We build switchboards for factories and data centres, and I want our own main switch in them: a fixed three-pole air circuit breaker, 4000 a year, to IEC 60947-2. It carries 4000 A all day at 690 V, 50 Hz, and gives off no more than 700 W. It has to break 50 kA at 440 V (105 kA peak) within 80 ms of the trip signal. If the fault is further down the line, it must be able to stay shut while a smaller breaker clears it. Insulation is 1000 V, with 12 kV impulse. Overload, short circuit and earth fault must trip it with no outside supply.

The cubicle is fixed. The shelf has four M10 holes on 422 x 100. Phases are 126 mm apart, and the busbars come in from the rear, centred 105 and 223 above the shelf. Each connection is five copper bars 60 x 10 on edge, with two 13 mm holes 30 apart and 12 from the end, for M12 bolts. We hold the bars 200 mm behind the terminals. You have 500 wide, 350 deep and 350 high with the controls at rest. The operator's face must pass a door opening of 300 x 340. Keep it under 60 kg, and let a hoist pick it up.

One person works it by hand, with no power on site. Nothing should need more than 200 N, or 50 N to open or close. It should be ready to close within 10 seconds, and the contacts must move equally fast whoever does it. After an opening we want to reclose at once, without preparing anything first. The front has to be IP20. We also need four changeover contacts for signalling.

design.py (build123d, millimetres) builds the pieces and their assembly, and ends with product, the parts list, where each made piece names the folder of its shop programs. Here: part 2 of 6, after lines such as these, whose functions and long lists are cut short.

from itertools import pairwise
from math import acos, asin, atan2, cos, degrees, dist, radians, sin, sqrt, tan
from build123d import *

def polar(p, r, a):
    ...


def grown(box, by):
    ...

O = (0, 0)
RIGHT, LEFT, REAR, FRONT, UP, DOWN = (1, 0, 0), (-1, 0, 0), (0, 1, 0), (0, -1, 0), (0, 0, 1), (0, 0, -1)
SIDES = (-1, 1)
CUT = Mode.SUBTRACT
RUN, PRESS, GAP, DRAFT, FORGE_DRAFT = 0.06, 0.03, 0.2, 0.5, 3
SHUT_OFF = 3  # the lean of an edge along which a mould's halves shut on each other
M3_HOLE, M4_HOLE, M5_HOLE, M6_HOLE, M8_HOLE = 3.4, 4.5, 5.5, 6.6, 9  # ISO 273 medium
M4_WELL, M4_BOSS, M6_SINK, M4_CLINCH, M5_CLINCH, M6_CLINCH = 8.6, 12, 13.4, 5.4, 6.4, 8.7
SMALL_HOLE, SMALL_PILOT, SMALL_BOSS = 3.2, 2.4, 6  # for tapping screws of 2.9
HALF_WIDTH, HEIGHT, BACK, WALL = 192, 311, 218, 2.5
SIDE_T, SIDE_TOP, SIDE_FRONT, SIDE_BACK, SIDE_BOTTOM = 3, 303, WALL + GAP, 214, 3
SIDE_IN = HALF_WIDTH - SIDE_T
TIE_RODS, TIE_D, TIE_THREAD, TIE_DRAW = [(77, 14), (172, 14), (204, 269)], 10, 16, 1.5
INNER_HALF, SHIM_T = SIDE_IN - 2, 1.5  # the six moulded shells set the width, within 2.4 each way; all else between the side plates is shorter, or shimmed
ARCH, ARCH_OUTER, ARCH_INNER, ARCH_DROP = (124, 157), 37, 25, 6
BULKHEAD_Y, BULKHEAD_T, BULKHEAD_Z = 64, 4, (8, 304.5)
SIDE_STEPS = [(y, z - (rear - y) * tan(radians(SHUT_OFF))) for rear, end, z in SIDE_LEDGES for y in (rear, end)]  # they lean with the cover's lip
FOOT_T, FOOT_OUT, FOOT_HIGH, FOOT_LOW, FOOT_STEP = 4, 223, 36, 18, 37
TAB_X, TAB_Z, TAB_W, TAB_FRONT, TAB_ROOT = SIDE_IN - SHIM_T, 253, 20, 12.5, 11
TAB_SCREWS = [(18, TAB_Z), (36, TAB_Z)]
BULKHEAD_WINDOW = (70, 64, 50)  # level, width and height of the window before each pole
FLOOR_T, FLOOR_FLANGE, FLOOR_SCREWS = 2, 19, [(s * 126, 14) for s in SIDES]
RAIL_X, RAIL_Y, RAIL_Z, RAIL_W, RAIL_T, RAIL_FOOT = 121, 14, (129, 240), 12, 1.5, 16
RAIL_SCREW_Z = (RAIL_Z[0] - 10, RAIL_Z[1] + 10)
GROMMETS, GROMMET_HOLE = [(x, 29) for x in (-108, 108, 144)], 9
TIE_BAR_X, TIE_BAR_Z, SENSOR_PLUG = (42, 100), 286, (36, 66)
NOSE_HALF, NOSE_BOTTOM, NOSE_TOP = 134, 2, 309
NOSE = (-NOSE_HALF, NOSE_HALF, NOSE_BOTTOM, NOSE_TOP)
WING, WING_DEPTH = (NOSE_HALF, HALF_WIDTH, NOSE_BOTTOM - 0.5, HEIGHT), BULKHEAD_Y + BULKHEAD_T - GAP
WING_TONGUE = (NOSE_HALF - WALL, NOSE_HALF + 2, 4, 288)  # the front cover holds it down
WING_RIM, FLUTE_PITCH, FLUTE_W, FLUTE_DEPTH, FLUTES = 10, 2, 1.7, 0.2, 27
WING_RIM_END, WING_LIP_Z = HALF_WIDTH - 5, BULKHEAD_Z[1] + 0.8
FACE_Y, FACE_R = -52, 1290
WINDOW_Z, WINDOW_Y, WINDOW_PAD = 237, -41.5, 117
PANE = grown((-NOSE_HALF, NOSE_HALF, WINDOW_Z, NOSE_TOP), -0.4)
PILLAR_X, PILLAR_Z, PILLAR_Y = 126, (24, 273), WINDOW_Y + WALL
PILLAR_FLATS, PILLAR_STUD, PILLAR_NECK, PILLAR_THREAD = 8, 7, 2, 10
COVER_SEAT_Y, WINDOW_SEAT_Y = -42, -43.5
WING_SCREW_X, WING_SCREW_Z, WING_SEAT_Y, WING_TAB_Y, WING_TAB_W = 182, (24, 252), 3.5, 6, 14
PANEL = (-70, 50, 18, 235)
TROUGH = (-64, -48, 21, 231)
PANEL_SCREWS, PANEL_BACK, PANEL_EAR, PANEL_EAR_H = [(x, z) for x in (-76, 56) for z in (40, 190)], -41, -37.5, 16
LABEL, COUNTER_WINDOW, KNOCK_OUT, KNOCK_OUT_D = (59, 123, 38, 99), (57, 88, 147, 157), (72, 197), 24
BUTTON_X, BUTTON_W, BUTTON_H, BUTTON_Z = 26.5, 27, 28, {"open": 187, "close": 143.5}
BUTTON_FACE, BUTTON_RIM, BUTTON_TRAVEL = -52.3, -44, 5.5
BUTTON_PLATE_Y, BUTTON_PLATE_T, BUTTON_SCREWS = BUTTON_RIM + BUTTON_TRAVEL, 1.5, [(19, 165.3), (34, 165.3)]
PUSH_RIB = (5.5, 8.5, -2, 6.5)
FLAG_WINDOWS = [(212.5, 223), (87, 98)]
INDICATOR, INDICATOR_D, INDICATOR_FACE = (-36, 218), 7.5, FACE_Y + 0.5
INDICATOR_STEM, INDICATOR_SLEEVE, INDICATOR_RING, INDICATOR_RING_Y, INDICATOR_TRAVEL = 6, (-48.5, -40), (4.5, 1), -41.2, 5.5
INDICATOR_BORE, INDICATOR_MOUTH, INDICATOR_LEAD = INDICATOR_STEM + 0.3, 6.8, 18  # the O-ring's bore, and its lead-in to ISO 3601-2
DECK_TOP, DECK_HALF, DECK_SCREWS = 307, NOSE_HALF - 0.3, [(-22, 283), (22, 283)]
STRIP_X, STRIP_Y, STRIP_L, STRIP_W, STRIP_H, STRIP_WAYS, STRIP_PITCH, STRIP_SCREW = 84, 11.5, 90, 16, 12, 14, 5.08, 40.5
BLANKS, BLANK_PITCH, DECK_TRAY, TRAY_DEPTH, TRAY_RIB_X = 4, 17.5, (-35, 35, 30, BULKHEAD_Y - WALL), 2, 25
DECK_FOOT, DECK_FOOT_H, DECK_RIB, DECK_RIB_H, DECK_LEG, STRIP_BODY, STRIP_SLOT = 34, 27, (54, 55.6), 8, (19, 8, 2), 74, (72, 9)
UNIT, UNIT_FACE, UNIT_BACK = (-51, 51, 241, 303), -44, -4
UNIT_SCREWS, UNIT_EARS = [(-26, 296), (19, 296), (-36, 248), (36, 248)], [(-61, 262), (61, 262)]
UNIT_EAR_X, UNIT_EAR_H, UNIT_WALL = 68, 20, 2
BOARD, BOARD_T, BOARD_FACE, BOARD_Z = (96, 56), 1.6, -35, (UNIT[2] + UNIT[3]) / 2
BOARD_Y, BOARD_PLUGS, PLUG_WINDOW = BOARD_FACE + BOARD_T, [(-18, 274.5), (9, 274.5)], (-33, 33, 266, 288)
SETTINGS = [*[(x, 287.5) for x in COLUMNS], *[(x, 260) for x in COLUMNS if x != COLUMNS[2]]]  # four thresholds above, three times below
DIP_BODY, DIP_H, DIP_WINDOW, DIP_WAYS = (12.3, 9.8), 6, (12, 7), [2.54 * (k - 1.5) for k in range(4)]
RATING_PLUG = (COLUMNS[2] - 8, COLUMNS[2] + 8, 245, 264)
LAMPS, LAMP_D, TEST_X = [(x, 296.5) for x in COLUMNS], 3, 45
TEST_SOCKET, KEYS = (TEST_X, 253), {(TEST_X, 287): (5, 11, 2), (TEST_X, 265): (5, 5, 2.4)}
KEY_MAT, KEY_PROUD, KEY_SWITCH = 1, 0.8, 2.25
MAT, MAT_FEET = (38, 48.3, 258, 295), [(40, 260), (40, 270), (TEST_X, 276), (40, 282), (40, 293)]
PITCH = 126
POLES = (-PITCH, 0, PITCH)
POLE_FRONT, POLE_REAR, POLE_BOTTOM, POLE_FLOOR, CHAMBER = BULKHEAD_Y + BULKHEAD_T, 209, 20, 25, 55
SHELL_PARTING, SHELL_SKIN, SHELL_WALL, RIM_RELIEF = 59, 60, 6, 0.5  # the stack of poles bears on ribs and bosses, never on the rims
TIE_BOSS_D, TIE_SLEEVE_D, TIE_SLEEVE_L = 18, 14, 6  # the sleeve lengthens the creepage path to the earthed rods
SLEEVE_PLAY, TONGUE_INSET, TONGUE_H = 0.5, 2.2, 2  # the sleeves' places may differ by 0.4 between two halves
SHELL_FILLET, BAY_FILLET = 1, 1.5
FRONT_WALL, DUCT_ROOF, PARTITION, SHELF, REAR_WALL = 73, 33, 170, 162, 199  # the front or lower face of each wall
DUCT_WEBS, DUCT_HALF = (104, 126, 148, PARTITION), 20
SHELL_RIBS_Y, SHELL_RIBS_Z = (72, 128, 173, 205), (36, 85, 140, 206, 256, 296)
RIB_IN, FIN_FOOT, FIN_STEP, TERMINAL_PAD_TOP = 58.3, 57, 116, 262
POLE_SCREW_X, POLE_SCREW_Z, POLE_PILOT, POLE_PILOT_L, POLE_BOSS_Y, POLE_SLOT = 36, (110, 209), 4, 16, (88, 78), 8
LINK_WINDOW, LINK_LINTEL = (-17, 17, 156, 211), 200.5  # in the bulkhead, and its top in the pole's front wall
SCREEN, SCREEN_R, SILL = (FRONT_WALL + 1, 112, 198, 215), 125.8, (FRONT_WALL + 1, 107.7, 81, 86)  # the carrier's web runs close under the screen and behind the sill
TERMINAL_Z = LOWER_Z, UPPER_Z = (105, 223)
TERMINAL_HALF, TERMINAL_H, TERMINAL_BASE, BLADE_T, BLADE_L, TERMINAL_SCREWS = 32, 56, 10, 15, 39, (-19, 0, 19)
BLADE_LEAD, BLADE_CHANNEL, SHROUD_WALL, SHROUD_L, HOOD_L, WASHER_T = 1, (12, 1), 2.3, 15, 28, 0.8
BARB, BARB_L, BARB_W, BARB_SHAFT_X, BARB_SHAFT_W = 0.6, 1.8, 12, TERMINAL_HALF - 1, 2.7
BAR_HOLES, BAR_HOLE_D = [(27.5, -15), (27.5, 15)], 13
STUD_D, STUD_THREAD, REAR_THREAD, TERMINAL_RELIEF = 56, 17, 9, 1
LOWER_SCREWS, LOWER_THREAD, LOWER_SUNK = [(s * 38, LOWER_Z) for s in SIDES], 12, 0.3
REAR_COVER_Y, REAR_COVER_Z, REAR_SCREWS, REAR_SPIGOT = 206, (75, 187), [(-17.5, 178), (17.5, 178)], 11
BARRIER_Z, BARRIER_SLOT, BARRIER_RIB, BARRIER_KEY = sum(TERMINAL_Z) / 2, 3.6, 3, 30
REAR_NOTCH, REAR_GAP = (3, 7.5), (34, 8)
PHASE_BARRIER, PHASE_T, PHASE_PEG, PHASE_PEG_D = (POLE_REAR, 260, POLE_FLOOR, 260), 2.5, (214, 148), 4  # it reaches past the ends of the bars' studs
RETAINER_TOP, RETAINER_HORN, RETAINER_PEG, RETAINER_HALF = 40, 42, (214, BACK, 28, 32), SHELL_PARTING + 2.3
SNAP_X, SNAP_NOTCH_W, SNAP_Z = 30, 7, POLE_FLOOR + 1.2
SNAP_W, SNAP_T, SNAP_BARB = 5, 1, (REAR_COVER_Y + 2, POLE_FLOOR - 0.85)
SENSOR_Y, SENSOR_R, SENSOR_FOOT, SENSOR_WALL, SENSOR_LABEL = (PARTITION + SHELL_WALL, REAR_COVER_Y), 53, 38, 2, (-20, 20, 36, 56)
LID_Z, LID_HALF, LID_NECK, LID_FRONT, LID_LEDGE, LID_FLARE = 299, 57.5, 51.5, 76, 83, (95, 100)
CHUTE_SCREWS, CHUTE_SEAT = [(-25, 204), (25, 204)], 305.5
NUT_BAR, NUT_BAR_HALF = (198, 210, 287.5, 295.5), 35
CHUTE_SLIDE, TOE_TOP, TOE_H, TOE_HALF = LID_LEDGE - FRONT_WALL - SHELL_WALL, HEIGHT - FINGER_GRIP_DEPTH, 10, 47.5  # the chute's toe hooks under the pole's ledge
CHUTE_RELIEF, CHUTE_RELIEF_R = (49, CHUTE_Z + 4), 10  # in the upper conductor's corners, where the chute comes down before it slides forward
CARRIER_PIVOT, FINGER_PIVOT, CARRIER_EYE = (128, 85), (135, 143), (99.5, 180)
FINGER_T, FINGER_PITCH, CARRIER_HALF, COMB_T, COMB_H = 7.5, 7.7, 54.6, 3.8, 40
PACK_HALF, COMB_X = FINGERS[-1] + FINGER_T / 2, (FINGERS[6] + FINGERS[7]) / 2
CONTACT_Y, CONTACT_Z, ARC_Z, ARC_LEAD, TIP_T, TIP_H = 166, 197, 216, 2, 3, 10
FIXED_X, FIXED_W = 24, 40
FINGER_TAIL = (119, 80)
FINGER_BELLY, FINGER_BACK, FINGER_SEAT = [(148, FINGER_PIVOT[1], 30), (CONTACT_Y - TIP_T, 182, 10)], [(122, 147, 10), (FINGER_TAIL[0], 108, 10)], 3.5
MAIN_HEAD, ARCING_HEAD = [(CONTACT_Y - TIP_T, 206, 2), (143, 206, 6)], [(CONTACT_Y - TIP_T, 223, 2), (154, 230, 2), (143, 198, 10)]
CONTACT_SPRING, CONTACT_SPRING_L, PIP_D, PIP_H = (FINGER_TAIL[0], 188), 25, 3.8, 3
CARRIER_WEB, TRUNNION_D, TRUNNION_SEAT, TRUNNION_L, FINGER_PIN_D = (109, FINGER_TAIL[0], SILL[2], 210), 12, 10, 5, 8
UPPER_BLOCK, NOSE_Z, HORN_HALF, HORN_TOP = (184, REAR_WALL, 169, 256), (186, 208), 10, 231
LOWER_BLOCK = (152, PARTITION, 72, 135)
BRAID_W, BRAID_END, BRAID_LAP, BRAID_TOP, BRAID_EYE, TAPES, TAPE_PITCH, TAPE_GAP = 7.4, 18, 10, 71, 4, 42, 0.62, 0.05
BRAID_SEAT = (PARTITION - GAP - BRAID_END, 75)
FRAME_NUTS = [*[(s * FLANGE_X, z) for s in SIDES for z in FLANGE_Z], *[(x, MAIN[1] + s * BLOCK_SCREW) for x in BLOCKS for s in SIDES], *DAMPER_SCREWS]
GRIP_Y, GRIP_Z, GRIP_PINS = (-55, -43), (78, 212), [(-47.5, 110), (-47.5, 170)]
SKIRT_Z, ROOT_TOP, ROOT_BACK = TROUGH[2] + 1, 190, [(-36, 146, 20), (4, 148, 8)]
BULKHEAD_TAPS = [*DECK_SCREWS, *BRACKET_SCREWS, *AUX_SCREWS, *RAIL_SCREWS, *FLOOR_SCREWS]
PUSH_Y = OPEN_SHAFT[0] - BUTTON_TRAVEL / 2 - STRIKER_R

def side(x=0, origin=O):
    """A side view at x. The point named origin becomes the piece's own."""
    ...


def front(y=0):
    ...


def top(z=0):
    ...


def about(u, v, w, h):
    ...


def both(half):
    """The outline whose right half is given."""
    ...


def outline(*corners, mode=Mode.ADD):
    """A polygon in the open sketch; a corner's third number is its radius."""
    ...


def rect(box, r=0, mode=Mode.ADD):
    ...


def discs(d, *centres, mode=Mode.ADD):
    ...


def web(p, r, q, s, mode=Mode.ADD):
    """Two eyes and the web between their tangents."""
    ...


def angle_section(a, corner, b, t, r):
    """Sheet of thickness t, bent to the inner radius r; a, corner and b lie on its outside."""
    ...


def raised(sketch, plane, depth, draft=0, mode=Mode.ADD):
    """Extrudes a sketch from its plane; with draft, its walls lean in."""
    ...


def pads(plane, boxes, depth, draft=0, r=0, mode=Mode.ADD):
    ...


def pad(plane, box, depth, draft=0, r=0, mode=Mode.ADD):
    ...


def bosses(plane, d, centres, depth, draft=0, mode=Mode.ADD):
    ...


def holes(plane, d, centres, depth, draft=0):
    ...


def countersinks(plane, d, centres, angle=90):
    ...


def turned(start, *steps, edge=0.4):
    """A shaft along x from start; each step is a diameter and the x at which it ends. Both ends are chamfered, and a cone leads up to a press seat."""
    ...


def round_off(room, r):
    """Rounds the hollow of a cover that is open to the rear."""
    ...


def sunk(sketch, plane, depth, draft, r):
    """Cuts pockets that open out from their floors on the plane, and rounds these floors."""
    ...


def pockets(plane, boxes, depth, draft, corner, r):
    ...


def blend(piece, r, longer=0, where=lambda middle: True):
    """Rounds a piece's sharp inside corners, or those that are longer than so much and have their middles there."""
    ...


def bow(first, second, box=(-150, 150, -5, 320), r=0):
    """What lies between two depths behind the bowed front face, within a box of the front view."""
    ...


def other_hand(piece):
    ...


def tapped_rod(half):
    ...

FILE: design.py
def make_tie_rod():
    """Shorter than the stack of poles, so that its screws draw the side plates onto the shells, thick or thin"""
    return tapped_rod(SIDE_IN - TIE_DRAW)


def make_bulkhead():
    """The earthed steel wall between poles and mechanism"""
    with BuildPart() as p:
        with BuildSketch(front(POLE_FRONT)):
            rect((-INNER_HALF, INNER_HALF, *BULKHEAD_Z), 2)
            for s in SIDES:
                rect(about(s * TAB_X, TAB_Z, 2 * TAB_ROOT - 1, TAB_W + 2 * BULKHEAD_T), 1.5, CUT)
            for x in POLES:
                rect((x + LINK_WINDOW[0], x + LINK_WINDOW[1], *LINK_WINDOW[2:]), 4, CUT)
                rect(about(x, *BULKHEAD_WINDOW), 6, CUT)
                with Locations(*[(x + s * POLE_SCREW_X, z) for s in SIDES for z in POLE_SCREW_Z]):  # the poles stand where their stack puts them
                    SlotOverall(POLE_SLOT, M5_HOLE, mode=CUT)
            discs(M6_CLINCH, *FRAME_NUTS, mode=CUT)  # M6 clinch nuts
            discs(M5_CLINCH, *[(s * PILLAR_X, z) for s in SIDES for z in PILLAR_Z], mode=CUT)  # M5 clinch nuts
            discs(GROMMET_HOLE, *GROMMETS, mode=CUT)
            with Locations(*[(s * x, TIE_BAR_Z + 5 * t) for s in SIDES for x in TIE_BAR_X for t in SIDES]):  # a cable tie goes through each pair
                SlotOverall(7, 4, mode=CUT)
            discs(4, *BULKHEAD_TAPS, mode=CUT)  # M4
        extrude(amount=BULKHEAD_T)
        for s in SIDES:
            with BuildSketch(top(TAB_Z)):
                angle_section((s * (TAB_X - TAB_ROOT), POLE_FRONT), (s * TAB_X, POLE_FRONT), (s * TAB_X, TAB_FRONT), BULKHEAD_T, BULKHEAD_T)
            extrude(amount=TAB_W / 2, both=True)
        holes(side(-SIDE_IN), 5, TAB_SCREWS, 2 * SIDE_IN)  # M5
    return p.part


def make_side_shim():
    """Fills the gap between a tab of the bulkhead and the side plate. It is picked from 0.5 to 2.5 thick, once the tie rods are tight"""
    with BuildPart() as p:
        with BuildSketch(side()):
            rect(grown((TAB_SCREWS[0][0], TAB_SCREWS[1][0], TAB_Z, TAB_Z), 6), 2)
            discs(M5_HOLE, *TAB_SCREWS, mode=CUT)
        extrude(amount=SHIM_T / 2, both=True)
    return p.part


def make_floor_plate():
    """Keeps fingers out of the mechanism from below"""
    with BuildPart() as p:
        with BuildSketch(side()):
            angle_section((GAP, SIDE_BOTTOM), (BULKHEAD_Y, SIDE_BOTTOM), (BULKHEAD_Y, FLOOR_FLANGE), FLOOR_T, FLOOR_T)
        extrude(amount=INNER_HALF, both=True)
        pads(top(SIDE_BOTTOM), [(s * (WING_TONGUE[0] - 1), s * FOOT_OUT, -WING_RIM, WING_RIM + 0.5) for s in SIDES], FLOOR_T, r=2, mode=CUT)
        holes(front(BULKHEAD_Y), M4_HOLE, FLOOR_SCREWS, FLOOR_T)
    return p.part


def make_pillar():
    length = BULKHEAD_Y - PILLAR_Y
    with BuildPart() as p:
        with BuildSketch(side()):
            RegularPolygon(PILLAR_FLATS / 2, 6, major_radius=False)
        extrude(amount=length)
        turned(-PILLAR_STUD, (5, -PILLAR_NECK), (3.8, 1), edge=0.6)  # M5
        holes(side(length), 4, [O], -PILLAR_THREAD)  # M4
    return p.part


def make_harness_rail():
    """Carries the wiring past the main shaft"""
    middle = (RAIL_Y + BULKHEAD_Y) / 2
    with BuildPart() as p:
        with BuildSketch(side()):
            for s, z in zip(SIDES, RAIL_Z):
                angle_section((RAIL_Y, sum(RAIL_Z) / 2), (RAIL_Y, z), (middle, z), RAIL_T, RAIL_T)
                angle_section((middle, z - s * RAIL_T), (BULKHEAD_Y, z - s * RAIL_T), (BULKHEAD_Y, z + s * RAIL_FOOT), RAIL_T, RAIL_T)
        extrude(amount=RAIL_W / 2, both=True)
        holes(front(BULKHEAD_Y), M4_HOLE, [(0, z) for z in RAIL_SCREW_Z], RAIL_T)
    return p.part


# Covers

def make_front_cover():
    lower, upper = [[(s * PILLAR_X, z) for s in SIDES] for z in PILLAR_Z]
    with BuildPart() as room:
        pad(front(), grown(NOSE, -WALL), 60, DRAFT)
        add(bow(-30, WALL), mode=CUT)
        pad(front(PILLAR_Y), (-140, 140, PANEL[3] + 2 * GAP, 320), 30, -DRAFT, mode=CUT)
        round_off(room, 1)
        holes(front(PILLAR_Y), M4_BOSS, lower, 20, -1)
        pads(front(PILLAR_Y), [about(s * (NOSE_HALF - WALL), PILLAR_Z[0], 5, 6) for s in SIDES], 20, -1, mode=CUT)
        holes(front(PANEL_EAR - 2), SMALL_BOSS, PANEL_SCREWS, 20, -1)
        fillet(room.edges(Select.NEW), 0.6)
    with BuildPart() as score:  # round the knock-out for a key lock
        bosses(front(FACE_Y), KNOCK_OUT_D + 1.5, [KNOCK_OUT], -4, 10)
        holes(front(FACE_Y), KNOCK_OUT_D - 2.5, [KNOCK_OUT], -4, -10)
        add(bow(0.4, 5), mode=CUT)
    with BuildPart() as p:
        pad(front(), NOSE, 60, DRAFT, 2.5)
        add(bow(-30, 0), mode=CUT)
        fillet(p.faces().sort_by(Axis.Y)[0].edges(), 1)
        pad(front(WINDOW_Y), (-140, 140, WINDOW_Z, 320), 30, -DRAFT, mode=CUT)
        add(room.part, mode=CUT)
        blend(p, 0.4, NOSE_HALF)
        add(bow(-1, WALL + 1, grown(PANEL, GAP)), mode=CUT)
        pad(front(PILLAR_Y), grown(UNIT, 0.5), WALL, r=2, mode=CUT)
        add(bow(-1, 0.3, grown(LABEL, 0.3), 1.8), mode=CUT)
        add([bow(-1, WALL + 1, COUNTER_WINDOW, 1), score.part], mode=CUT)
        holes(front(COVER_SEAT_Y), M4_WELL, lower, 10, -1)
        holes(front(PILLAR_Y), M4_HOLE, lower + upper, 10, -1)
        holes(front(PANEL_EAR - 2), SMALL_PILOT, PANEL_SCREWS, 8.5, DRAFT)
    return p.part


def side_cover_back():
    """All that lies behind the right side cover's edges: inboard a rim and a lip under the roof, outboard a lip over the side plate."""
    with BuildPart() as p:
        with BuildSketch(side()):
            outline((WALL, -HEIGHT), (WING_DEPTH, -HEIGHT), *[(y - GAP, z + GAP) for y, z in SIDE_STEPS])
        extrude(amount=FOOT_OUT)
        pad(front(WING_RIM), (0, WING_RIM_END, -HEIGHT, HEIGHT), WING_RIM, -SHUT_OFF, mode=CUT)
        with BuildSketch(side()):
            outline((WING_RIM, -HEIGHT), (WING_DEPTH, -HEIGHT), (WING_DEPTH, WING_LIP_Z), (WING_RIM, WING_LIP_Z - (WING_DEPTH - WING_RIM) * tan(radians(SHUT_OFF))))
        extrude(amount=WING_RIM_END)
    return p.part


def make_right_side_cover():
    mouth, screws, middle = front(WING_DEPTH), [(WING_SCREW_X, z) for z in WING_SCREW_Z], (NOSE_HALF + HALF_WIDTH) / 2
    with BuildPart() as room:
        pad(mouth, grown(WING, 0.3 - WALL), WING_DEPTH - WALL, 1)
        round_off(room, 1)
    with BuildPart() as relief:  # along the tongue the rim is as thin as a rib
        pad(front(WING_RIM), (WING_TONGUE[1], middle, WING_TONGUE[2] + 2, WING_TONGUE[3] + 2), WING_RIM - WALL, 1)
        round_off(relief, 0.6)
    with BuildPart() as p:
        pad(mouth, WING, WING_DEPTH, DRAFT)
        fillet(p.edges().filter_by(Axis.X).group_by(Axis.Y)[0].sort_by(Axis.Z)[-1], 1.5)
        with BuildSketch(top()):
            with Locations((middle, 0)), GridLocations(FLUTE_PITCH, 0, FLUTES, 1):
                outline((-FLUTE_W / 2, 0), (0, FLUTE_DEPTH), (FLUTE_W / 2, 0))
        extrude(amount=HEIGHT, mode=CUT)
        add([room.part, relief.part], mode=CUT)
        add(side_cover_back(), mode=CUT)
        pad(front(WALL), WING_TONGUE, WALL)
        bosses(front(WALL), M4_BOSS, screws, WALL - WING_TAB_Y, 1)
        blend(p, 0.6, 10)
        holes(front(WING_SEAT_Y), M4_WELL, screws, WING_SEAT_Y, -1)
        holes(front(WING_TAB_Y), M4_HOLE, screws, WING_TAB_Y)
    return p.part


def make_left_side_cover():
    return other_hand(make_right_side_cover())


def make_window():
    screws = [(s * PILLAR_X, PILLAR_Z[1]) for s in SIDES]
    with BuildPart() as room:
        pad(front(WINDOW_Y), grown(PANE, -2), 15, 1)
        add(bow(-30, 2), mode=CUT)
        round_off(room, 0.8)
        pads(front(WINDOW_Y), [about(s * x, PILLAR_Z[1], 1.2, 80) for s in SIDES for x in (WINDOW_PAD, PILLAR_X)], 15, -1, mode=CUT)
        holes(front(WINDOW_Y), M4_BOSS, screws, 15, -1)
    with BuildPart() as p:
        pad(front(WINDOW_Y), PANE, 15, 1, 2)
        add(bow(-30, 0), mode=CUT)
        fillet(p.faces().sort_by(Axis.Y)[0].edges(), 1)
        add(room.part, mode=CUT)
        blend(p, 0.4, 20)
        holes(front(WINDOW_SEAT_Y), M4_WELL, screws, 5, -1)
        holes(front(WINDOW_Y), M4_HOLE, screws, 5)
    return p.part


def ear_lanes():
    """Two bands across the centre panel, whose leaning sides are the edges of its ears and their legs."""
    with BuildPart() as p:
        pads(front(PANEL_EAR), [about(0, z, 2 * NOSE_HALF, PANEL_EAR_H) for _, z in PANEL_SCREWS[:2]], 20, -SHUT_OFF)
    return p.part


def make_centre_panel():
    buttons = [about(BUTTON_X, z, BUTTON_W, BUTTON_H) for z in BUTTON_Z.values()]
    ears = [(PANEL[x > 0], 1 if x > 0 else -1, x) for x, _ in PANEL_SCREWS[::2]]
    ledge, throat = (INDICATOR[0], INDICATOR_SLEEVE[0], INDICATOR[1]), (INDICATOR_BORE / 2, (INDICATOR_MOUTH - INDICATOR_BORE) / 2 / tan(radians(INDICATOR_LEAD)))
    with BuildPart() as legs:
        pads(front(PANEL_EAR), [(edge - 1.6 * s, edge, *PANEL[2:]) for edge, s, _ in ears], 14, -1)
        add(ear_lanes(), mode=Mode.INTERSECT)
    with BuildPart() as lugs:
        pads(front(PANEL_EAR), [(edge - s, x + 5 * s, *PANEL[2:]) for edge, s, x in ears], 2)
        add(ear_lanes(), mode=Mode.INTERSECT)
    with BuildPart() as p:
        pad(front(PANEL_BACK), grown(TROUGH, 1.8), 12, -1)
        pads(front(BUTTON_RIM - 1.5), [grown(box, 2) for box in buttons], 8, -1)
        bosses(front(BUTTON_PLATE_Y), SMALL_BOSS, BUTTON_SCREWS, 14, -1)
        bosses(front(INDICATOR_SLEEVE[1]), INDICATOR_STEM + 4.5, [INDICATOR], 12, -1)
        add(legs.part)
        add(bow(-30, 1), mode=CUT)
        add(bow(0, WALL))
        blend(p, 0.6)
        pad(front(PANEL_EAR), PANEL, 15, DRAFT, mode=Mode.INTERSECT)
        add(lugs.part)
        pad(front(PANEL_BACK - 1.5), TROUGH, 12, -1, mode=CUT)
        pad(front(PANEL_BACK), (*TROUGH[:3], GRIP_Z[1] + 1), 2, mode=CUT)
        add(bow(WALL, 15, (*TROUGH[:2], PANEL[2], SKIRT_Z)), mode=CUT)  # the handle's skirt swings down through here
        pads(front(BUTTON_RIM - 1.5), [grown(box, 0.25) for box in buttons], 10, -DRAFT, 1.5, CUT)
        pads(front(-48), [(*buttons[0][:2], *window) for window in FLAG_WINDOWS], 5, r=1, mode=CUT)
        holes(front(INDICATOR_SLEEVE[0]), INDICATOR_D + 0.6, [INDICATOR], 5, -1)
        with BuildSketch(Plane(ledge)) as bore:
            outline(O, (INDICATOR_MOUTH / 2, 0), (*throat, 1), polar(throat, 10, 90 + DRAFT), (0, 10))
        revolve(bore.sketch, Axis(ledge, REAR), mode=CUT)
        holes(front(PANEL_EAR), SMALL_HOLE, PANEL_SCREWS, 2)
        holes(front(BUTTON_PLATE_Y), SMALL_PILOT, BUTTON_SCREWS, 11, DRAFT)
    return p.part


def make_rating_label():
    return bow(0, 0.3, LABEL, 1.5)


def make_button():
    cap = about(0, 0, BUTTON_W, BUTTON_H)
    with BuildPart() as room:
        pad(front(BUTTON_RIM), grown(cap, -1.6), BUTTON_RIM - BUTTON_FACE - 2, 1)
        round_off(room, 0.8)
    with BuildPart() as p:
        pad(front(BUTTON_RIM), cap, BUTTON_RIM - BUTTON_FACE, DRAFT, 1.5)
        fillet(p.faces().sort_by(Axis.Y)[0].edges(), 0.6)
        add(room.part, mode=CUT)
        pad(front(BUTTON_FACE + 2), PUSH_RIB, BUTTON_FACE + 2 - PUSH_Y, DRAFT)
        bosses(front(BUTTON_FACE + 2), 6, [O], -2.5, 2)
        holes(front(BUTTON_FACE + 2), 3.6, [O], -2.5, -2)
        blend(p, 0.4)
        pads(front(BUTTON_RIM), [about(s * (BUTTON_W / 2 + 0.5), 0, 3, BUTTON_H - 6) for s in SIDES], 1.5)
    return p.part


def make_button_plate():
    with BuildPart() as p:
        with BuildSketch(front(BUTTON_PLATE_Y)):
            rect((BUTTON_X - 15.5, BUTTON_X + 15.5, BUTTON_Z["close"] - 7, BUTTON_Z["open"] + 12), 2)
            for z in BUTTON_Z.values():
                with Locations((BUTTON_X, z)):
                    rect(grown(PUSH_RIB, 0.3), mode=CUT)
            discs(SMALL_HOLE, *BUTTON_SCREWS, mode=CUT)
        extrude(amount=-BUTTON_PLATE_T)
    return p.part


def make_terminal_deck(drilled=True):
    under, floor, pillar_top = DECK_TOP - WALL, DECK_TOP - STRIP_H, PILLAR_Z[1] + PILLAR_FLATS / sqrt(3) + 0.1
    wells = [about(s * STRIP_X, STRIP_Y, STRIP_L + 1.2, STRIP_W + 1.2) for s in SIDES]
    blanks = [about(BLANK_PITCH * (k - (BLANKS - 1) / 2), STRIP_Y, BLANK_PITCH - 1.5, STRIP_W) for k in range(BLANKS)]
    screws = [(s * STRIP_X + t * STRIP_SCREW, STRIP_Y) for s in SIDES for t in SIDES]
    trays = [(x0 + 1, x1 - 1, *DECK_TRAY[2:]) for x0, x1 in pairwise((DECK_TRAY[0] - 1, -TRAY_RIB_X, TRAY_RIB_X, DECK_TRAY[1] + 1))]
    with BuildPart() as p:
        pad(top(under), (-DECK_HALF, DECK_HALF, GAP, WING_DEPTH), WALL, r=1)
        pad(top(under), (-DECK_HALF + 2, DECK_HALF - 2, *DECK_RIB), -DECK_RIB_H, DRAFT)
        pad(top(under), (*grown(DECK_TRAY, 2)[:3], BULKHEAD_Y - 1), -TRAY_DEPTH)
        pads(top(under), [grown(well, 2) for well in wells], -STRIP_H, DRAFT, 3)
        pads(top(under), [(s * (DECK_FOOT - 2.6), s * (DECK_FOOT - 1), 2, BULKHEAD_Y - 1) for s in SIDES], -DECK_RIB_H / 2, DRAFT)
        pads(top(under - STRIP_H), [about(s * (PILLAR_X - 1), *DECK_LEG) for s in SIDES], pillar_top - under + STRIP_H, DRAFT)  # they stand on the upper pillars
        pad(top(under), (-DECK_FOOT, DECK_FOOT, BULKHEAD_Y - WALL, BULKHEAD_Y), -DECK_FOOT_H, DRAFT)
        blend(p, 0.6, where=lambda middle: middle.Y < BULKHEAD_Y - GAP)  # not where the bulkhead's edge seats
        pads(top(DECK_TOP), trays, -TRAY_DEPTH, r=1, mode=CUT)
        fillet(p.edges().filter_by_position(Axis.Z, DECK_TOP - TRAY_DEPTH - 0.1, DECK_TOP - TRAY_DEPTH + 0.1), 0.6)
        pads(top(DECK_TOP), blanks, -0.4, 3, 1, CUT)  # knock-outs for accessories' terminals
        bosses(top(floor), SMALL_BOSS, screws, -8, 1)
        pockets(top(floor), wells, STRIP_H, DRAFT, 1, 0.6)
        pads(top(floor), [about(s * STRIP_X, STRIP_Y, *STRIP_SLOT) for s in SIDES], -WALL, r=2, mode=CUT)
        holes(top(floor), SMALL_PILOT, screws, -8, DRAFT)
        if drilled:
            holes(front(BULKHEAD_Y), M4_HOLE, DECK_SCREWS, WALL)
    return p.part


def make_terminal_strip():
    ways = [STRIP_PITCH * (k - (STRIP_WAYS - 1) / 2) for k in range(STRIP_WAYS)]
    with BuildPart() as p:
        pad(top(), about(0, 0, STRIP_L, STRIP_W), 3)
        pad(top(), about(0, 0, STRIP_BODY, STRIP_W), STRIP_H)
        holes(top(STRIP_H), 3.2, [(x, -3.5) for x in ways], -7)
        with BuildSketch(top(STRIP_H)):
            for x in ways:
                rect(about(x, 3.5, 3, 2.5))
        extrude(amount=-4, mode=CUT)
        holes(top(), SMALL_HOLE, [(s * STRIP_SCREW, 0) for s in SIDES], 3)
    return p.part


# Trip unit

def make_trip_unit_case():
    rim, face = front(UNIT_BACK - UNIT_WALL), front(UNIT_FACE)
    with BuildPart() as p:
        pad(rim, UNIT, UNIT_BACK - UNIT_WALL - UNIT_FACE, DRAFT, 2.5)
        pad(rim, grown(UNIT, -UNIT_WALL), UNIT_BACK - UNIT_WALL - UNIT_FACE - WALL, DRAFT, 1, CUT)
        bosses(front(BOARD_FACE), SMALL_BOSS, UNIT_SCREWS, BOARD_FACE - UNIT_FACE - 1, -1)
        blend(p, 0.5)
        holes(front(BOARD_FACE), SMALL_PILOT, UNIT_SCREWS, 7, DRAFT)
        with BuildSketch(face):
            rect(grown(RATING_PLUG, GAP))
            for centre, (w, h, r) in KEYS.items():
                rect(grown(about(*centre, w, h), GAP), r + GAP)
            discs(LAMP_D, *LAMPS)
            discs(6, TEST_SOCKET)
        extrude(amount=-WALL, mode=CUT)
        pads(front(UNIT_FACE + WALL), [about(*centre, *DIP_WINDOW) for centre in SETTINGS], WALL, -10, 0.5, CUT)
    return p.part


def make_trip_unit_lid():
    depth = BOARD_Y - UNIT_BACK
    with BuildPart() as p:
        with BuildSketch(front(UNIT_BACK)):
            rect(UNIT, 2.5)
            rect(about(0, UNIT_EARS[0][1], 2 * UNIT_EAR_X, UNIT_EAR_H), 3)
            discs(M4_HOLE, *UNIT_EARS, mode=CUT)
            rect(PLUG_WINDOW, 3, CUT)
        extrude(amount=UNIT_WALL)
        bosses(front(BOARD_Y), 8.6, UNIT_SCREWS, depth + 1, -DRAFT)
        blend(p, 0.6, 10)
        holes(front(BOARD_Y + 2), SMALL_BOSS, UNIT_SCREWS, depth, -DRAFT)
        holes(front(BOARD_Y), SMALL_HOLE, UNIT_SCREWS, -2)
    return p.part


def make_keypad():
    """A mat on feet behind the case's face; each key has a stem on its switch."""
    face = UNIT_FACE + WALL
    back, room = front(face + KEY_MAT), BOARD_FACE - face - KEY_MAT
    with BuildPart() as p:
        pad(back, MAT, KEY_MAT, r=2)
        for centre, (w, h, r) in KEYS.items():
            pad(front(face), about(*centre, w, h), WALL + KEY_PROUD, 1, r)
        bosses(back, 3, KEYS, KEY_SWITCH - room, 2)
        bosses(back, 2.8, MAT_FEET, -room, 2)
    return p.part


def make_trip_board():
    with BuildPart() as p:
        with BuildSketch():
            RectangleRounded(*BOARD, 2)
            discs(SMALL_HOLE, *[(x, z - BOARD_Z) for x, z in UNIT_SCREWS], mode=CUT)
        extrude(amount=BOARD_T)
    return p.part


def make_dip_switch():
    with BuildPart() as p:
        pad(front(), about(*O, *DIP_BODY), DIP_H, r=0.4)
        pads(front(-DIP_H), [about(x, 0, 1.6, 4.4) for x in DIP_WAYS], -1, mode=CUT)
        pads(front(1 - DIP_H), [about(x, 1.2 * (-1) ** k, 1.4, 1.6) for k, x in enumerate(DIP_WAYS)], 2.2)
    return p.part


def make_lamp_lens():
    with BuildPart() as p:
        bosses(top(), LAMP_D + 0.15, [O], -WALL)  # over its crush ribs
        bosses(top(), LAMP_D + 0.8, [O], 0.5, 20)
    return p.part


def make_rating_plug():
    """Two barbs keep it in the case's window, with its spring contacts on the board."""
    x0, x1, z0, z1 = RATING_PLUG
    inside, half = UNIT_FACE + WALL + 0.1, (x1 - x0) / 2
    with BuildPart() as p:
        pad(front(BOARD_FACE), RATING_PLUG, BOARD_FACE - UNIT_FACE - 0.5)
        with BuildSketch(Plane((x0 + half, inside, (z0 + z1) / 2))):
            outline(*both([(half + 0.6, 0), (half, 2.5)]))
        extrude(amount=3, both=True)
    return p.part


# Poles: x = 0 is a pole's middle

def off_seats(corner):
    """Whether a shell's corner lies above its floor, and clear of the seats of rear cover, chute lid and conductors."""
    return corner.Y < REAR_COVER_Y - 1 and POLE_FLOOR - 1 < corner.Z < LID_Z - 1 and abs(corner.X - PACK_HALF) > 1

def shell_half(tongues, drilled):
    """A ribbed side wall and the walls that stand on it. One half has tongues and hollow pins along the joint, the other their grooves.
    The sensor's leads run forward in a duct under the arc chamber. Screen, sill and the carrier's web shut the link's window off from the arc."""
    parting, joint, outer, w = side(SHELL_PARTING), side(), PITCH / 2 - SHELL_PARTING, SHELL_WALL
    cheek, rim, fin = (POLE_FRONT, POLE_REAR, POLE_BOTTOM, LID_Z), (POLE_FRONT, BACK, LID_Z, HEIGHT), (POLE_REAR - 2, BACK, POLE_BOTTOM, LID_Z)
    walls = [(FRONT_WALL, BACK, POLE_BOTTOM, POLE_FLOOR), (POLE_FRONT, LID_FRONT, LID_Z - w, HEIGHT), (REAR_WALL, POLE_REAR, REAR_COVER_Z[1], TERMINAL_PAD_TOP),
             (FRONT_WALL, FRONT_WALL + w, DUCT_ROOF, LID_Z), (FRONT_WALL, LID_LEDGE, TOE_TOP + GAP, LID_Z), (FRONT_WALL, PARTITION + w, DUCT_ROOF, DUCT_ROOF + w + 1),
             (PARTITION, PARTITION + w, DUCT_ROOF, SHELF + w), (PARTITION, REAR_COVER_Y, LOWER_Z + SENSOR_R + 1, SHELF + w), (REAR_WALL, REAR_COVER_Y, SHELF, LID_Z),
             (*grown(NUT_BAR, 3.5)[:3], LID_Z), SILL, *[(POLE_FRONT, y, z - 5, z + 5) for y, z in zip(POLE_BOSS_Y, POLE_SCREW_Z)]]
    webs = [(y, y + w, POLE_FLOOR - 1, DUCT_ROOF + 1) for y in DUCT_WEBS]  # they make a box of floor and duct roof
    steadies = [(y0 + 4, y1 + 1, z - 2, z + 2) for y0, y1, z0, z1 in (LOWER_BLOCK, UPPER_BLOCK) for z in (z0 + 10, (z0 + z1) / 2, z1 - 10)]  # they locate the conductors
    seams = [(FRONT_WALL, FRONT_WALL + w, DUCT_ROOF, LINK_WINDOW[2]), (FRONT_WALL, FRONT_WALL + w, LINK_LINTEL, LID_Z), walls[5], walls[7],
             (PARTITION, PARTITION + w, DUCT_ROOF, LOWER_Z - 29), (PARTITION, PARTITION + w, LOWER_Z + 29, SHELF + w), (REAR_WALL, REAR_COVER_Y, SHELF, UPPER_Z - 29)]
    with BuildPart() as p:
        pad(parting, cheek, CHAMBER - SHELL_PARTING, DRAFT)
        pads(parting, walls, -SHELL_PARTING, DRAFT)
        bosses(parting, TIE_BOSS_D, TIE_RODS, -SHELL_PARTING, DRAFT)
        with BuildSketch(parting) as screen:
            rect(SCREEN)
            discs(2 * SCREEN_R, CARRIER_PIVOT, mode=CUT)
        raised(screen.sketch, parting, -SHELL_PARTING, DRAFT)
        pads(parting, webs, DUCT_HALF - SHELL_PARTING, DRAFT)
        pads(parting, steadies, PACK_HALF + GAP - SHELL_PARTING, 1)
        blend(p, SHELL_FILLET, where=off_seats)
        pad(side(CHAMBER), grown((REAR_COVER_Y - 0.5, BACK, POLE_FLOOR, RETAINER_TOP), (SHELL_PARTING - CHAMBER) * tan(radians(DRAFT))), -w, -DRAFT, mode=CUT)  # the retainer's seat
        pads(parting, [cheek, *walls], outer, DRAFT)
        pad(parting, rim, outer - RIM_RELIEF, DRAFT)
        bosses(parting, TIE_BOSS_D, TIE_RODS, outer, DRAFT)
        pad(parting, rim, LID_HALF + GAP - SHELL_PARTING, DRAFT)
        pad(parting, (POLE_FRONT, LID_FLARE[1] + 2, LID_Z, HEIGHT), LID_NECK + GAP - SHELL_PARTING, DRAFT)
        with BuildSketch(top(LID_Z)) as flare:
            outline((LID_NECK, LID_FLARE[0] - 0.3), (LID_HALF + GAP, LID_FLARE[1] - 0.1), (LID_HALF + GAP, LID_FLARE[1] + 3), (LID_NECK, LID_FLARE[1] + 3))
        raised(flare.sketch, top(LID_Z), HEIGHT - LID_Z, mode=CUT)
        for box, depth in ((fin, RIB_IN - SHELL_PARTING), ((*fin[:3], REAR_COVER_Z[0]), FIN_FOOT - SHELL_PARTING), (fin, 2), ((*fin[:3], FIN_STEP), 2.6)):  # with its neighbour, the groove for a phase barrier
            pad(parting, box, depth, DRAFT)
        bosses(parting, PHASE_PEG_D, [PHASE_PEG], outer, DRAFT)  # the phase barrier snaps over this
        for depth in (outer, -outer):
            pad(parting, about(BACK, BARRIER_Z, 2 * (BACK - POLE_REAR - 1), BARRIER_SLOT), depth, -1, mode=CUT)
        with BuildSketch(side(SHELL_SKIN)) as bays:
            for z0, z1 in pairwise(SHELL_RIBS_Z):
                for y0, y1 in pairwise(y for y in SHELL_RIBS_Y if y != CARRIER_PIVOT[0] or not z0 < ARCH[1] < z1):
                    rect(grown((y0, y1, z0, z1), -2), 3)
            discs(24, CARRIER_PIVOT, TIE_RODS[2], mode=CUT)
        sunk(bays.sketch, side(SHELL_SKIN), outer, 2, BAY_FILLET)
        with BuildSketch(side(LINK_WINDOW[1])) as window:  # its top is bevelled for the cranks
            outline((POLE_FRONT - 1, LINK_WINDOW[2]), (FRONT_WALL + w + 1, LINK_WINDOW[2]), (FRONT_WALL + w + 1, LINK_LINTEL), (FRONT_WALL + 1, LINK_LINTEL), (POLE_FRONT - 1, LINK_LINTEL + 8))
        raised(window.sketch, side(LINK_WINDOW[1]), -20, -1, CUT)
        pad(side(REAR_NOTCH[0]), (REAR_COVER_Y, BACK, REAR_COVER_Z[1] - 1, UPPER_Z - TERMINAL_H / 2 - SHROUD_WALL), -REAR_NOTCH[0], -1, mode=CUT)
        pad(side(SNAP_X + SNAP_W), (REAR_COVER_Y - 0.5, SNAP_BARB[0] + 0.1, SNAP_BARB[1] - GAP, POLE_FLOOR + 1), -SNAP_X - SNAP_W, -DRAFT, mode=CUT)  # for the retainer's barb
        pad(side(NUT_BAR_HALF + GAP), grown(NUT_BAR, 0.05), -NUT_BAR_HALF - GAP, -DRAFT, mode=CUT)
        holes(front(PARTITION - 1), STUD_D + 0.4, [(0, LOWER_Z)], -w - 2)
        holes(front(REAR_WALL - 1), STUD_D + 0.4, [(0, UPPER_Z)], REAR_WALL - POLE_REAR - 2)
        if tongues:
            bosses(joint, TIE_SLEEVE_D, TIE_RODS, -TIE_SLEEVE_L, DRAFT)
            pads(joint, [grown(seam, -TONGUE_INSET) for seam in seams], -TONGUE_H)
        else:
            holes(joint, TIE_SLEEVE_D + SLEEVE_PLAY, TIE_RODS, TIE_SLEEVE_L + GAP, DRAFT)
            pads(joint, [grown(seam, GAP - TONGUE_INSET) for seam in seams], TONGUE_H + GAP, mode=CUT)
        for depth in (outer, -SHELL_PARTING - TIE_SLEEVE_L):
            holes(parting, TIE_D + GAP, TIE_RODS, depth, -DRAFT)
        for depth in (outer, -outer - 2 * SHELL_FILLET):
            pads(parting, [grown(RETAINER_PEG, GAP), (POLE_FRONT - 1, FRONT_WALL + 12, POLE_FLOOR + 0.5, DUCT_ROOF - 0.5)], depth, -1, mode=CUT)
        holes(side(CHAMBER), TRUNNION_D + GAP, [CARRIER_PIVOT], TRUNNION_L)
        if drilled:
            pilots = [(POLE_SCREW_X, z) for z in POLE_SCREW_Z]
            holes(front(POLE_FRONT), POLE_PILOT, pilots, -POLE_PILOT_L)
            countersinks(front(POLE_FRONT + POLE_PILOT_L), POLE_PILOT, pilots, 118)
            holes(front(REAR_COVER_Y), REAR_SPIGOT, REAR_SCREWS[1:], REAR_COVER_Y - REAR_WALL)
            holes(front(PARTITION + w), M6_HOLE, LOWER_SCREWS[1:], w)
            countersinks(Plane((0, PARTITION + w, 0), x_dir=LEFT, z_dir=REAR), M6_SINK + 2 * LOWER_SUNK, LOWER_SCREWS[:1])
            holes(top(LID_Z), M6_HOLE, CHUTE_SCREWS[1:], NUT_BAR[3] - LID_Z)
    return p.part


def make_nut_bar():
    """Lies in a pocket of both shells and takes the chute's screws"""
    with BuildPart() as p:
        pad(top(NUT_BAR[2]), (-NUT_BAR_HALF, NUT_BAR_HALF, *NUT_BAR[:2]), NUT_BAR[3] - NUT_BAR[2], r=3)
        holes(top(NUT_BAR[2]), 6, CHUTE_SCREWS, NUT_BAR[3] - NUT_BAR[2])  # M6
    return p.part


def make_right_shell(drilled=True):
    return shell_half(True, drilled)


def make_left_shell(drilled=True):
    return other_hand(shell_half(False, drilled))


def make_rear_cover():
    half, (low, high), rib = CHAMBER - GAP, REAR_COVER_Z, (BARRIER_SLOT + BARRIER_RIB) / 2
    with BuildPart() as p:
        with BuildSketch(front(POLE_REAR)):
            outline(*both([(half, low), (half, high - 3), (half - 3, high - GAP), (REAR_NOTCH[0], high - GAP), (REAR_NOTCH[0], high - REAR_NOTCH[1])]))
            discs(STUD_D + 6, (0, LOWER_Z), mode=CUT)
            rect(about(0, low, *REAR_GAP), mode=CUT)
        extrude(amount=POLE_REAR - REAR_COVER_Y)
        for s in SIDES:  # the groove for a barrier between the terminals; each rib has a key
            pads(front(POLE_REAR), [about(0, BARRIER_Z + s * rib, 2 * (RIB_IN - GAP), BARRIER_RIB), about(BARRIER_KEY, BARRIER_Z + s * (rib + 5), 4, 8)], POLE_REAR - BACK, 1)
        blend(p, 1, POLE_REAR - REAR_COVER_Y + GAP)
        pad(front(POLE_REAR), grown((-TERMINAL_HALF, TERMINAL_HALF, low, LOWER_Z + TERMINAL_H / 2), 0.3), TERMINAL_RELIEF, 1, mode=CUT)  # the terminal bears on copper alone
        bosses(front(REAR_COVER_Y), REAR_SPIGOT - GAP, REAR_SCREWS, 2)
        holes(front(POLE_REAR), M6_HOLE, REAR_SCREWS, 5)
        countersinks(Plane((0, POLE_REAR, 0), x_dir=LEFT, z_dir=REAR), M6_SINK, REAR_SCREWS)
    return p.part


def make_sensor_retainer():
    """Pushed in from the rear until two tongues snap into the floor; a blade in the notches under them lifts them out."""
    half, (y0, y1, z0, z1) = CHAMBER - GAP, RETAINER_PEG
    bar = (-half, half, POLE_FLOOR + 0.1, RETAINER_TOP)
    root = SNAP_Z + (BACK - WALL - SNAP_BARB[0]) * tan(radians(SHUT_OFF))
    with BuildPart() as p:
        pad(front(REAR_COVER_Y), bar, REAR_COVER_Y - BACK, DRAFT)
        pad(front(y0), (-RETAINER_HALF, RETAINER_HALF, z0, z1), y0 - y1, DRAFT)
        pad(front(REAR_COVER_Y), grown(bar, -WALL), REAR_COVER_Y - BACK + WALL, 1, 1, CUT)
        blend(p, 0.6, 20)
        with BuildSketch(front(POLE_REAR)):
            for s in SIDES:
                outline((s * SENSOR_FOOT, RETAINER_TOP - 1), (s * (half - 0.1), RETAINER_TOP - 1), (s * (half - 0.1), REAR_COVER_Z[0] - GAP), (s * RETAINER_HORN, REAR_COVER_Z[0] - GAP))
        extrude(amount=POLE_REAR - REAR_COVER_Y)
        pads(top(RETAINER_TOP), [about(s * (RETAINER_HORN + 1), BACK - 3, 5, 7) for s in SIDES], -0.6, mode=CUT)
        pads(front(REAR_COVER_Y), [about(s * SNAP_X, SNAP_Z, SNAP_NOTCH_W, 3 * WALL) for s in SIDES], REAR_COVER_Y - BACK + WALL, DRAFT, mode=CUT)
        with BuildSketch(*[side(s * SNAP_X) for s in SIDES]):
            outline((BACK - WALL, SNAP_Z), (BACK - WALL, root + SNAP_T + GAP), (REAR_COVER_Y, SNAP_Z + SNAP_T - GAP), (REAR_COVER_Y, POLE_FLOOR), SNAP_BARB, (SNAP_BARB[0], SNAP_Z))
        extrude(amount=SNAP_W / 2, both=True)
        pads(front(SNAP_BARB[0]), [about(s * SNAP_X, SNAP_Z - 2, SNAP_NOTCH_W, 4) for s in SIDES], SNAP_BARB[0] - BACK, -SHUT_OFF, mode=CUT)
    return p.part


def make_phase_barrier():
    """Stands in the groove between two poles. A springy arm beside its slot snaps over the peg there"""
    y, z = PHASE_PEG
    with BuildPart() as p:
        with BuildSketch(side()):
            rect(PHASE_BARRIER, 2)
            discs(PHASE_PEG_D + 2 * GAP, PHASE_PEG, mode=CUT)
            rect((POLE_REAR - 5, y + 24, z - 1.6, z + 1.6), 1.5, CUT)
            rect((POLE_REAR - 5, y + 24, z + 5.6, z + 7.6), 0.9, CUT)
        extrude(amount=PHASE_T / 2, both=True)
    return p.part


def make_terminal():
    inner, lead = TERMINAL_HALF - BLADE_T, BLADE_LEAD * tan(radians(30))
    with BuildPart() as p:
        with BuildSketch():
            outline(*both([(TERMINAL_HALF, 0), (TERMINAL_HALF, BLADE_L - BLADE_LEAD), (TERMINAL_HALF - lead, BLADE_L), (inner + lead, BLADE_L), (inner, BLADE_L - BLADE_LEAD), (inner, TERMINAL_BASE, 1)]))
            for s in SIDES:  # rebates for the shroud's barbs
                rect((s * (TERMINAL_HALF - BARB - GAP), s * TERMINAL_HALF, 0, BARB_L + 0.1), mode=CUT)
            for s in SIDES:  # a shallow channel runs along each blade's tip
                rect(about(s * (inner + BLADE_T / 2), BLADE_L, BLADE_CHANNEL[0], 2 * BLADE_CHANNEL[1]), mode=CUT)
        extrude(amount=TERMINAL_H / 2, both=True)
        holes(front(), M8_HOLE, [(0, z) for z in TERMINAL_SCREWS], -TERMINAL_BASE)
        holes(side(-TERMINAL_HALF), BAR_HOLE_D, BAR_HOLES, 2 * TERMINAL_HALF)
    return p.part


def barb_shafts():
    """The mould reaches the backs of the shroud's barbs through these."""
    with BuildPart() as shafts:
        pads(front(BARB_L), [about(s * BARB_SHAFT_X, 0, BARB_SHAFT_W, BARB_W) for s in SIDES], BARB_L - SHROUD_L, -SHUT_OFF)
        pad(front(BARB_L), about(0, 0, 2 * BARB_SHAFT_X + BARB_SHAFT_W, TERMINAL_H), BARB_L - SHROUD_L, -1, mode=Mode.INTERSECT)
    add(shafts.part, mode=CUT)


def make_terminal_shroud():
    base = about(0, 0, 2 * TERMINAL_HALF, TERMINAL_H)
    room, inner = grown(base, 0.3), TERMINAL_HALF - BLADE_T
    with BuildPart() as p:
        pad(front(), grown(base, SHROUD_WALL), -HOOD_L, 1, 2)
        with BuildSketch(top()):  # a hood runs on along both edges of each blade
            outline(*both([(TERMINAL_H, 0), (TERMINAL_H, SHROUD_L), (TERMINAL_HALF - GAP, SHROUD_L), (TERMINAL_HALF - 0.7, HOOD_L, 1), (inner + 0.7, HOOD_L, 1), (inner + GAP, SHROUD_L),
                           (inner - 2, SHROUD_L), (inner - 4.5, SHROUD_L - 2)]))
        extrude(amount=TERMINAL_H, both=True, mode=Mode.INTERSECT)
        pad(front(), room, -TERMINAL_BASE - 1, DRAFT, mode=CUT)
        pads(front(), [(s * (inner - 0.3), s * room[1], *room[2:]) for s in SIDES], -HOOD_L, DRAFT, mode=CUT)
        with BuildSketch(top()):  # barbs
            for s in SIDES:
                outline((s * room[1], 0), (s * (TERMINAL_HALF - BARB), BARB_L), (s * (room[1] + 1), BARB_L))
        extrude(amount=BARB_W / 2, both=True)
        barb_shafts()
        with BuildSketch(front()):
            web((0, TERMINAL_SCREWS[0]), 7.5, (0, TERMINAL_SCREWS[-1]), 7.5)
        extrude(amount=-SHROUD_L, mode=CUT)
    return p.part


def upper_block(stock=0):
    """The forged head of the upper conductor. Stock lies on the seats of contact and horn."""
    (face, back, low, high), nose = UPPER_BLOCK, CONTACT_Y + TIP_T - stock
    seat = [(face - stock, NOSE_Z[1] + 2 * stock, 3), (nose, NOSE_Z[1] + stock, 2)] if stock else [(face, NOSE_Z[1]), (nose, NOSE_Z[1])]
    with BuildSketch(side()) as sketch:
        outline((back, low), (back, high), (face - stock, high), *seat, (nose, NOSE_Z[0] + stock / 3), (face, NOSE_Z[0] - 5, 3), (face, low))
    extrude(sketch.sketch, PACK_HALF, both=True)
    pad(front(back), (-PACK_HALF, PACK_HALF, low, high), back - nose, FORGE_DRAFT, 4, Mode.INTERSECT)


def make_upper_conductor():
    with BuildPart() as p:
        upper_block()
        with BuildSketch(front(UPPER_BLOCK[0])):
            for s in SIDES:
                web((s * CHUTE_RELIEF[0], CHUTE_RELIEF[1]), CHUTE_RELIEF_R, (s * CHUTE_RELIEF[0], LID_Z), CHUTE_RELIEF_R)
        extrude(amount=-CHUTE_SLIDE, mode=CUT)
        bosses(front(REAR_WALL), STUD_D, [(0, UPPER_Z)], REAR_WALL - POLE_REAR)
        holes(front(POLE_REAR), 8, [(0, UPPER_Z + z) for z in TERMINAL_SCREWS], STUD_THREAD)  # M8
        holes(front(REAR_WALL), 6, REAR_SCREWS, REAR_THREAD)  # M6
    return p.part


def lower_block():
    face, back, low, high = LOWER_BLOCK
    with BuildPart() as p:
        pad(front(back), (-PACK_HALF, PACK_HALF, low, high), back - face, FORGE_DRAFT, 4)
        fillet(p.faces().sort_by(Axis.Y)[0].edges(), 2)
    return p.part


def half_lap(corner):
    """The step on which a braid's end is welded to a finger, from its front corner."""
    y, z = corner
    return [(y, z), (y + BRAID_END / 2, z), (y + BRAID_END / 2, z + BRAID_LAP), (y + BRAID_END, z + BRAID_LAP)]


def braid_seat():
    """The same step, the other way round, on the lower conductor."""
    return [(2 * BRAID_SEAT[0] + BRAID_END - y, z) for y, z in half_lap(BRAID_SEAT)]


def make_lower_conductor():
    face, back, low, _ = LOWER_BLOCK
    _, foot, head, _ = braid_seat()
    with BuildPart() as p:
        add(lower_block())
        with BuildSketch(side()):
            outline((back, low), (back, foot[1]), foot, head, (face, head[1]), (face, low))
        extrude(amount=PACK_HALF, both=True, mode=CUT)
        bosses(front(PARTITION), STUD_D, [(0, LOWER_Z)], PARTITION - POLE_REAR)
        holes(front(POLE_REAR), 8, [(0, LOWER_Z + z) for z in TERMINAL_SCREWS], STUD_THREAD)  # M8
        holes(front(PARTITION), 6, LOWER_SCREWS, LOWER_THREAD)  # M6
    return p.part


def make_fixed_contact():
    """One of two pads, each under five fingers; its tin oxide keeps the tips from welding to it"""
    with BuildPart() as p:
        pad(front(TIP_T / 2), about(0, 0, FIXED_W, TIP_H + 2), TIP_T, r=1)
    return p.part


def make_contact_tip():
    """Crowned toward +y, so that it rolls as the finger gives"""
    with BuildPart() as p:
        with BuildSketch(side()):
            rect((0, TIP_T, -TIP_H / 2, TIP_H / 2))
            discs(60, (TIP_T - 30, 0), mode=Mode.INTERSECT)
        extrude(amount=FINGER_T / 2 - GAP, both=True)
    return p.part


def make_arcing_horn():
    face = CONTACT_Y - ARC_LEAD + TIP_T
    with BuildPart() as p:
        with BuildSketch(side()):
            outline((face, NOSE_Z[1]), (UPPER_BLOCK[0], NOSE_Z[1]), (UPPER_BLOCK[0], HORN_TOP), (face + 10, HORN_TOP, 3), (face, HORN_TOP - 8, 3))
        extrude(amount=HORN_HALF, both=True)
    return p.part


def finger(head):
    y, z = CONTACT_SPRING[0] + CONTACT_SPRING_L, CONTACT_SPRING[1]
    seat = [(y - 1, z + FINGER_SEAT), (y, z + FINGER_SEAT), (y, z - FINGER_SEAT), (y - 1, z - FINGER_SEAT)]
    with BuildPart() as p:
        with BuildSketch(side(0, CARRIER_PIVOT)):
            outline(*half_lap(FINGER_TAIL), *FINGER_BELLY, *head, *seat, (y - 1, z - 10, 5), *FINGER_BACK)
            discs(FINGER_PIN_D + 0.1, FINGER_PIVOT, mode=CUT)
        extrude(amount=FINGER_T / 2, both=True)
    return p.part


def make_contact_finger():
    return finger(MAIN_HEAD)


def make_arcing_finger():
    return finger(ARCING_HEAD)
